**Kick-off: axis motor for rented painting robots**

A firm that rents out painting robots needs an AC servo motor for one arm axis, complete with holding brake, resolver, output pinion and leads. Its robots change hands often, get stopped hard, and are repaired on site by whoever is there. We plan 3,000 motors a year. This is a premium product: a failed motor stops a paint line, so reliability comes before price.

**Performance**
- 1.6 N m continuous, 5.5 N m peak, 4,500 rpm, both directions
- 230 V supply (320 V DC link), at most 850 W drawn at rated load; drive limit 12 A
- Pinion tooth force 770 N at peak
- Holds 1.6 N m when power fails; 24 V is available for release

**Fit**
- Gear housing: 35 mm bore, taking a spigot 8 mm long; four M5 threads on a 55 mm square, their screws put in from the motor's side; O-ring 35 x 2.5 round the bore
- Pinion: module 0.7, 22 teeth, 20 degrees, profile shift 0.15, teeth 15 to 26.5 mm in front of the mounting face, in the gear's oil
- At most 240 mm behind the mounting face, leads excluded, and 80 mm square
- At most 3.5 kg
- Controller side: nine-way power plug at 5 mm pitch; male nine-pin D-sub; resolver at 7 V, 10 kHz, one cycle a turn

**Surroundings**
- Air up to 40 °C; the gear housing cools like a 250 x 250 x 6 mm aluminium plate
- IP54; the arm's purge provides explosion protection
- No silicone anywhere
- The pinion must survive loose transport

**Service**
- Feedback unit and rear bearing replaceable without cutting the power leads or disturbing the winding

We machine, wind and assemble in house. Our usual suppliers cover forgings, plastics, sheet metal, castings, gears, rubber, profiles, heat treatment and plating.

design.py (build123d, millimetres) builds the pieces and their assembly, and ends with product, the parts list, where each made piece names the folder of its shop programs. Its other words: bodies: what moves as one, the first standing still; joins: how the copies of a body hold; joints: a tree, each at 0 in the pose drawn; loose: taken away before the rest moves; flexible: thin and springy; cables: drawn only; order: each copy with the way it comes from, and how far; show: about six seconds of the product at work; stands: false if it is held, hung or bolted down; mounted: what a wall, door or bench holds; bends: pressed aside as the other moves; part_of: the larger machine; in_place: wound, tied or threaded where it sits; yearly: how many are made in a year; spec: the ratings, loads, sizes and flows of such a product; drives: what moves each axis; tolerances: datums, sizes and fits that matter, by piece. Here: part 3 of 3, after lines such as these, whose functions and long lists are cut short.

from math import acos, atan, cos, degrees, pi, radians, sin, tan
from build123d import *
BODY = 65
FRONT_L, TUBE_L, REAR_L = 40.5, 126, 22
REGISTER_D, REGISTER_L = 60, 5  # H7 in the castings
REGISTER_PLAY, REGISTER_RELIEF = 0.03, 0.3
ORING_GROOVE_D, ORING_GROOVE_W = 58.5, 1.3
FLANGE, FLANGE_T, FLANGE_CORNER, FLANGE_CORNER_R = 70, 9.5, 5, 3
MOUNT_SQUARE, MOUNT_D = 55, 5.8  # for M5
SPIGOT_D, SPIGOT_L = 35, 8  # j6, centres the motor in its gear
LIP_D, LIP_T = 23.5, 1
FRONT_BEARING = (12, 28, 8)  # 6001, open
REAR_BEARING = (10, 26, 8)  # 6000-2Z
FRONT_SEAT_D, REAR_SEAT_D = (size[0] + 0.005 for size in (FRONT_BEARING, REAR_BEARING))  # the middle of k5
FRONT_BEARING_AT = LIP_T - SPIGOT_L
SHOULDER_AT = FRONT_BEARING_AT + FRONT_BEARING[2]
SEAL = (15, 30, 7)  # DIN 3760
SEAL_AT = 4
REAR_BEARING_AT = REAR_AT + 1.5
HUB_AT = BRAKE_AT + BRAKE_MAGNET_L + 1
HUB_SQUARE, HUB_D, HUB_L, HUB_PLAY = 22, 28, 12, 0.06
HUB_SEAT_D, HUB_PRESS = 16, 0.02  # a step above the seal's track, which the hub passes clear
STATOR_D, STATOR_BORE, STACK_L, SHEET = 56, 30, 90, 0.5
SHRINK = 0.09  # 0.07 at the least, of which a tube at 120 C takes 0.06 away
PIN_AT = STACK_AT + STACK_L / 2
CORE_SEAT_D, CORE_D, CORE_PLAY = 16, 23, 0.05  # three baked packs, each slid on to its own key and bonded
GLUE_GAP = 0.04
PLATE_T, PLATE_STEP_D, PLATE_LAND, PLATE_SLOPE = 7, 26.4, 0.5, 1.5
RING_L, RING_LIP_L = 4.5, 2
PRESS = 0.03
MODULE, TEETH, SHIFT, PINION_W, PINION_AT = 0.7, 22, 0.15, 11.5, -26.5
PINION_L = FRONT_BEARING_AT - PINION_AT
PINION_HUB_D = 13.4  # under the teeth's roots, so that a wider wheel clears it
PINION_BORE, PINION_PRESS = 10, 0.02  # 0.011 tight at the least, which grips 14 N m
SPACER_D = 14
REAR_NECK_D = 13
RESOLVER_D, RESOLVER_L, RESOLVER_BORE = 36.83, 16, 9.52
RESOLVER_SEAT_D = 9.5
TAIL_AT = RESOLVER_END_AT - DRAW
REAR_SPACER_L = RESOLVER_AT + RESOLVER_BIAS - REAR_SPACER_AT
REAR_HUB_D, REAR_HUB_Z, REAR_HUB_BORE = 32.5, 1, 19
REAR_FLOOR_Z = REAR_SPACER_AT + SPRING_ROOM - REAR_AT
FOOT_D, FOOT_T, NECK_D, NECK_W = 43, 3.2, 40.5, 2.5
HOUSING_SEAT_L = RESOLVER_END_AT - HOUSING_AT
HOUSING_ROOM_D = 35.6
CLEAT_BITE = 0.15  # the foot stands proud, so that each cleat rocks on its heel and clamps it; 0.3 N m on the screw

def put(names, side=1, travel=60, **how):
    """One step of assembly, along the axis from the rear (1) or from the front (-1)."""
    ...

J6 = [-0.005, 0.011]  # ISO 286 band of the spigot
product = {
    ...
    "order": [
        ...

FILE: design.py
        {"put": ["Rating label-1", "Barcode label-1"], "from": [0, -1, 0], "travel": 15},
        put("Shaft cap-1", -1, 35),
    ],
    "show": [
        {"move": {"cap": 35}, "seconds": 1},
        {"move": {"shaft": 720}, "seconds": 2},
        {"move": {"shaft": -360}, "seconds": 2},
        {"move": {"shaft": 0}, "seconds": 1},
    ],
    # At the worst, these lengths and the bearings' widths and play widen the wave spring's room by 0.6, and shift the resolver's rotor by 0.4 of the 0.5 that it allows.
    "tolerances": {
        "Shaft": {"general": "ISO 2768-mK", "datums": [[SEAL[0] / 2 - 0.9, 0, SHOULDER_AT], [FRONT_SEAT_D / 2, 0, SHOULDER_AT - 4]], "features": [
            {"at": [FRONT_SEAT_D / 2, 0, SHOULDER_AT - 4], "size": "js5", "ra": 0.4},
            {"at": [(PINION_BORE + PINION_PRESS) / 2, 0, PINION_AT + PINION_W], "size": [0, 0.006], "position": 0.015, "ra": 0.4},
            {"at": [REAR_SEAT_D / 2, 0, REAR_BEARING_AT + 4], "size": "js5", "position": 0.02, "ra": 0.4},
            {"at": [SEAL[0] / 2, 0, SEAL_AT + 2], "size": "h6", "position": 0.02, "ra": 0.4},
            {"at": [-HUB_SEAT_D / 2, 0, HUB_AT + HUB_L / 2], "size": "js6", "position": 0.03},
            {"at": [-CORE_SEAT_D / 2, 0, PIN_AT], "size": "js6", "position": 0.02},
            {"at": [RESOLVER_SEAT_D / 2, 0, TAIL_AT - 4], "size": "h6", "position": 0.02},
            {"at": [REAR_NECK_D / 2 - 0.7, 0, REAR_BEARING_AT], "place": 0.05}]},
        "Pinion": {"general": "ISO 2768-mK", "datums": [[PINION_HUB_D / 2, 0, PINION_L], [PINION_BORE / 2, 0, PINION_W]], "features": [
            {"at": [PINION_BORE / 2, 0, PINION_W], "size": "H6", "ra": 0.4}]},
        "Front casting": {"general": "ISO 2768-mK", "datums": [[0, FLANGE / 2 - 5, 0], [SPIGOT_D / 2, 0, -SPIGOT_L / 2]], "features": [
            {"at": [SPIGOT_D / 2, 0, -SPIGOT_L / 2], "size": J6, "ra": 0.8},
            {"at": [FRONT_BEARING[1] / 2, 0, SHOULDER_AT - 4], "size": "H7", "position": 0.03, "ra": 0.8},
            {"at": [SEAL[1] / 2, 0, SEAL_AT + 4], "size": "H8", "position": 0.05},
            {"at": [REGISTER_D / 2, 0, FRONT_L - 2], "size": "H7", "position": 0.03},
            {"at": [LIP_D / 2 + 1, 0, FRONT_BEARING_AT], "place": 0.03},
            {"at": [0, BODY / 2 - 1, FRONT_L], "place": 0.03}]},
        "Stator tube": {"general": "ISO 2768-mK", "datums": [[0, BODY / 2 - 1, 0], [(REGISTER_D - REGISTER_PLAY) / 2, 0, -1]], "features": [
            {"at": [(REGISTER_D - REGISTER_PLAY) / 2, 0, -1], "size": "js6", "ra": 0.8},
            {"at": [(REGISTER_D - REGISTER_PLAY) / 2, 0, TUBE_L + 1], "size": "js6", "position": 0.035, "ra": 0.8},
            {"at": [STATOR_D / 2, 0, TUBE_L / 2], "size": [-0.02, 0], "position": 0.04, "ra": 0.8},
            {"at": [ORING_GROOVE_D / 2, 0, TUBE_L + REGISTER_L / 2], "size": "h9"},
            {"at": [0, BODY / 2 - 1, TUBE_L], "place": 0.05}]},
        # The laminations' rims are ground together, on the baked stack
        "Stator lamination": {"features": [{"at": [(STATOR_D + SHRINK) / 2, 0, SHEET / 2], "size": [-0.02, 0]}]},
        "Rear casting": {"general": "ISO 2768-mK", "datums": [[0, BODY / 2 - 1, 0], [REGISTER_D / 2, 0, 2]], "features": [
            {"at": [REGISTER_D / 2, 0, 2], "size": "H7", "ra": 0.8},
            {"at": [REAR_BEARING[1] / 2, 0, REAR_HUB_Z + 4], "size": "H7", "position": 0.03, "ra": 0.8},
            {"at": [FOOT_D / 2, 0, REAR_L - 2], "size": "H7", "position": 0.05},
            {"at": [REAR_BEARING[1] / 2 - 1.5, 0, REAR_FLOOR_Z], "place": 0.05},
            {"at": [FOOT_D / 2 - 1, 0, REAR_L - FOOT_T], "place": 0.03},
            {"at": [BODY / 2 - 4, 0, REAR_L], "place": 0.03}]},
        "Feedback housing": {"general": "ISO 2768-mK", "datums": [[FOOT_D / 2 - 1.5, 0, 0], [(FOOT_D - REGISTER_PLAY) / 2, 0, FOOT_T - 0.5]], "features": [
            {"at": [(FOOT_D - REGISTER_PLAY) / 2, 0, FOOT_T - 0.5], "size": "js7"},
            {"at": [(RESOLVER_D + GLUE_GAP) / 2, 0, HOUSING_SEAT_L / 2], "size": "JS7", "position": 0.02},
            {"at": [HOUSING_ROOM_D / 2 + 0.3, 0, HOUSING_SEAT_L], "place": 0.03},
            {"at": [-FOOT_D / 2 + 0.6, 0, FOOT_T + CLEAT_BITE], "place": 0.03}]},
        "End plate": {"general": "ISO 2768-mK", "datums": [[CORE_D / 2, 0, 0], [(CORE_SEAT_D - PRESS) / 2, 0, PLATE_T / 2]], "features": [
            {"at": [(CORE_SEAT_D - PRESS) / 2, 0, PLATE_T / 2], "size": "JS6"},
            {"at": [PLATE_STEP_D / 2, 0, PLATE_T - 1.5], "size": "js6", "position": 0.02}]},
        "Wrap ring": {"general": "ISO 2768-mK", "features": [{"at": [(PLATE_STEP_D - PRESS) / 2, 0, (RING_LIP_L + RING_L) / 2], "size": "H6"}]},
        "Resolver spacer": {"general": "ISO 2768-mK", "datums": [[SPACER_D / 2 - 1, 0, 0]], "features": [{"at": [SPACER_D / 2 - 1, 0, REAR_SPACER_L], "place": 0.03}]},
    },
    "spec": {"grams": 2700, "volts": 230, "watts": 850, "ip": 54, "rpm": 4500, "mates": [["Front casting-1", f"holes {MOUNT_SQUARE}"]],
             "loads": [{"joint": "shaft", "newton_metres": 5.5}, {"on": "Pinion-1", "newtons": 770, "way": [0, 0, -1]}]},
}
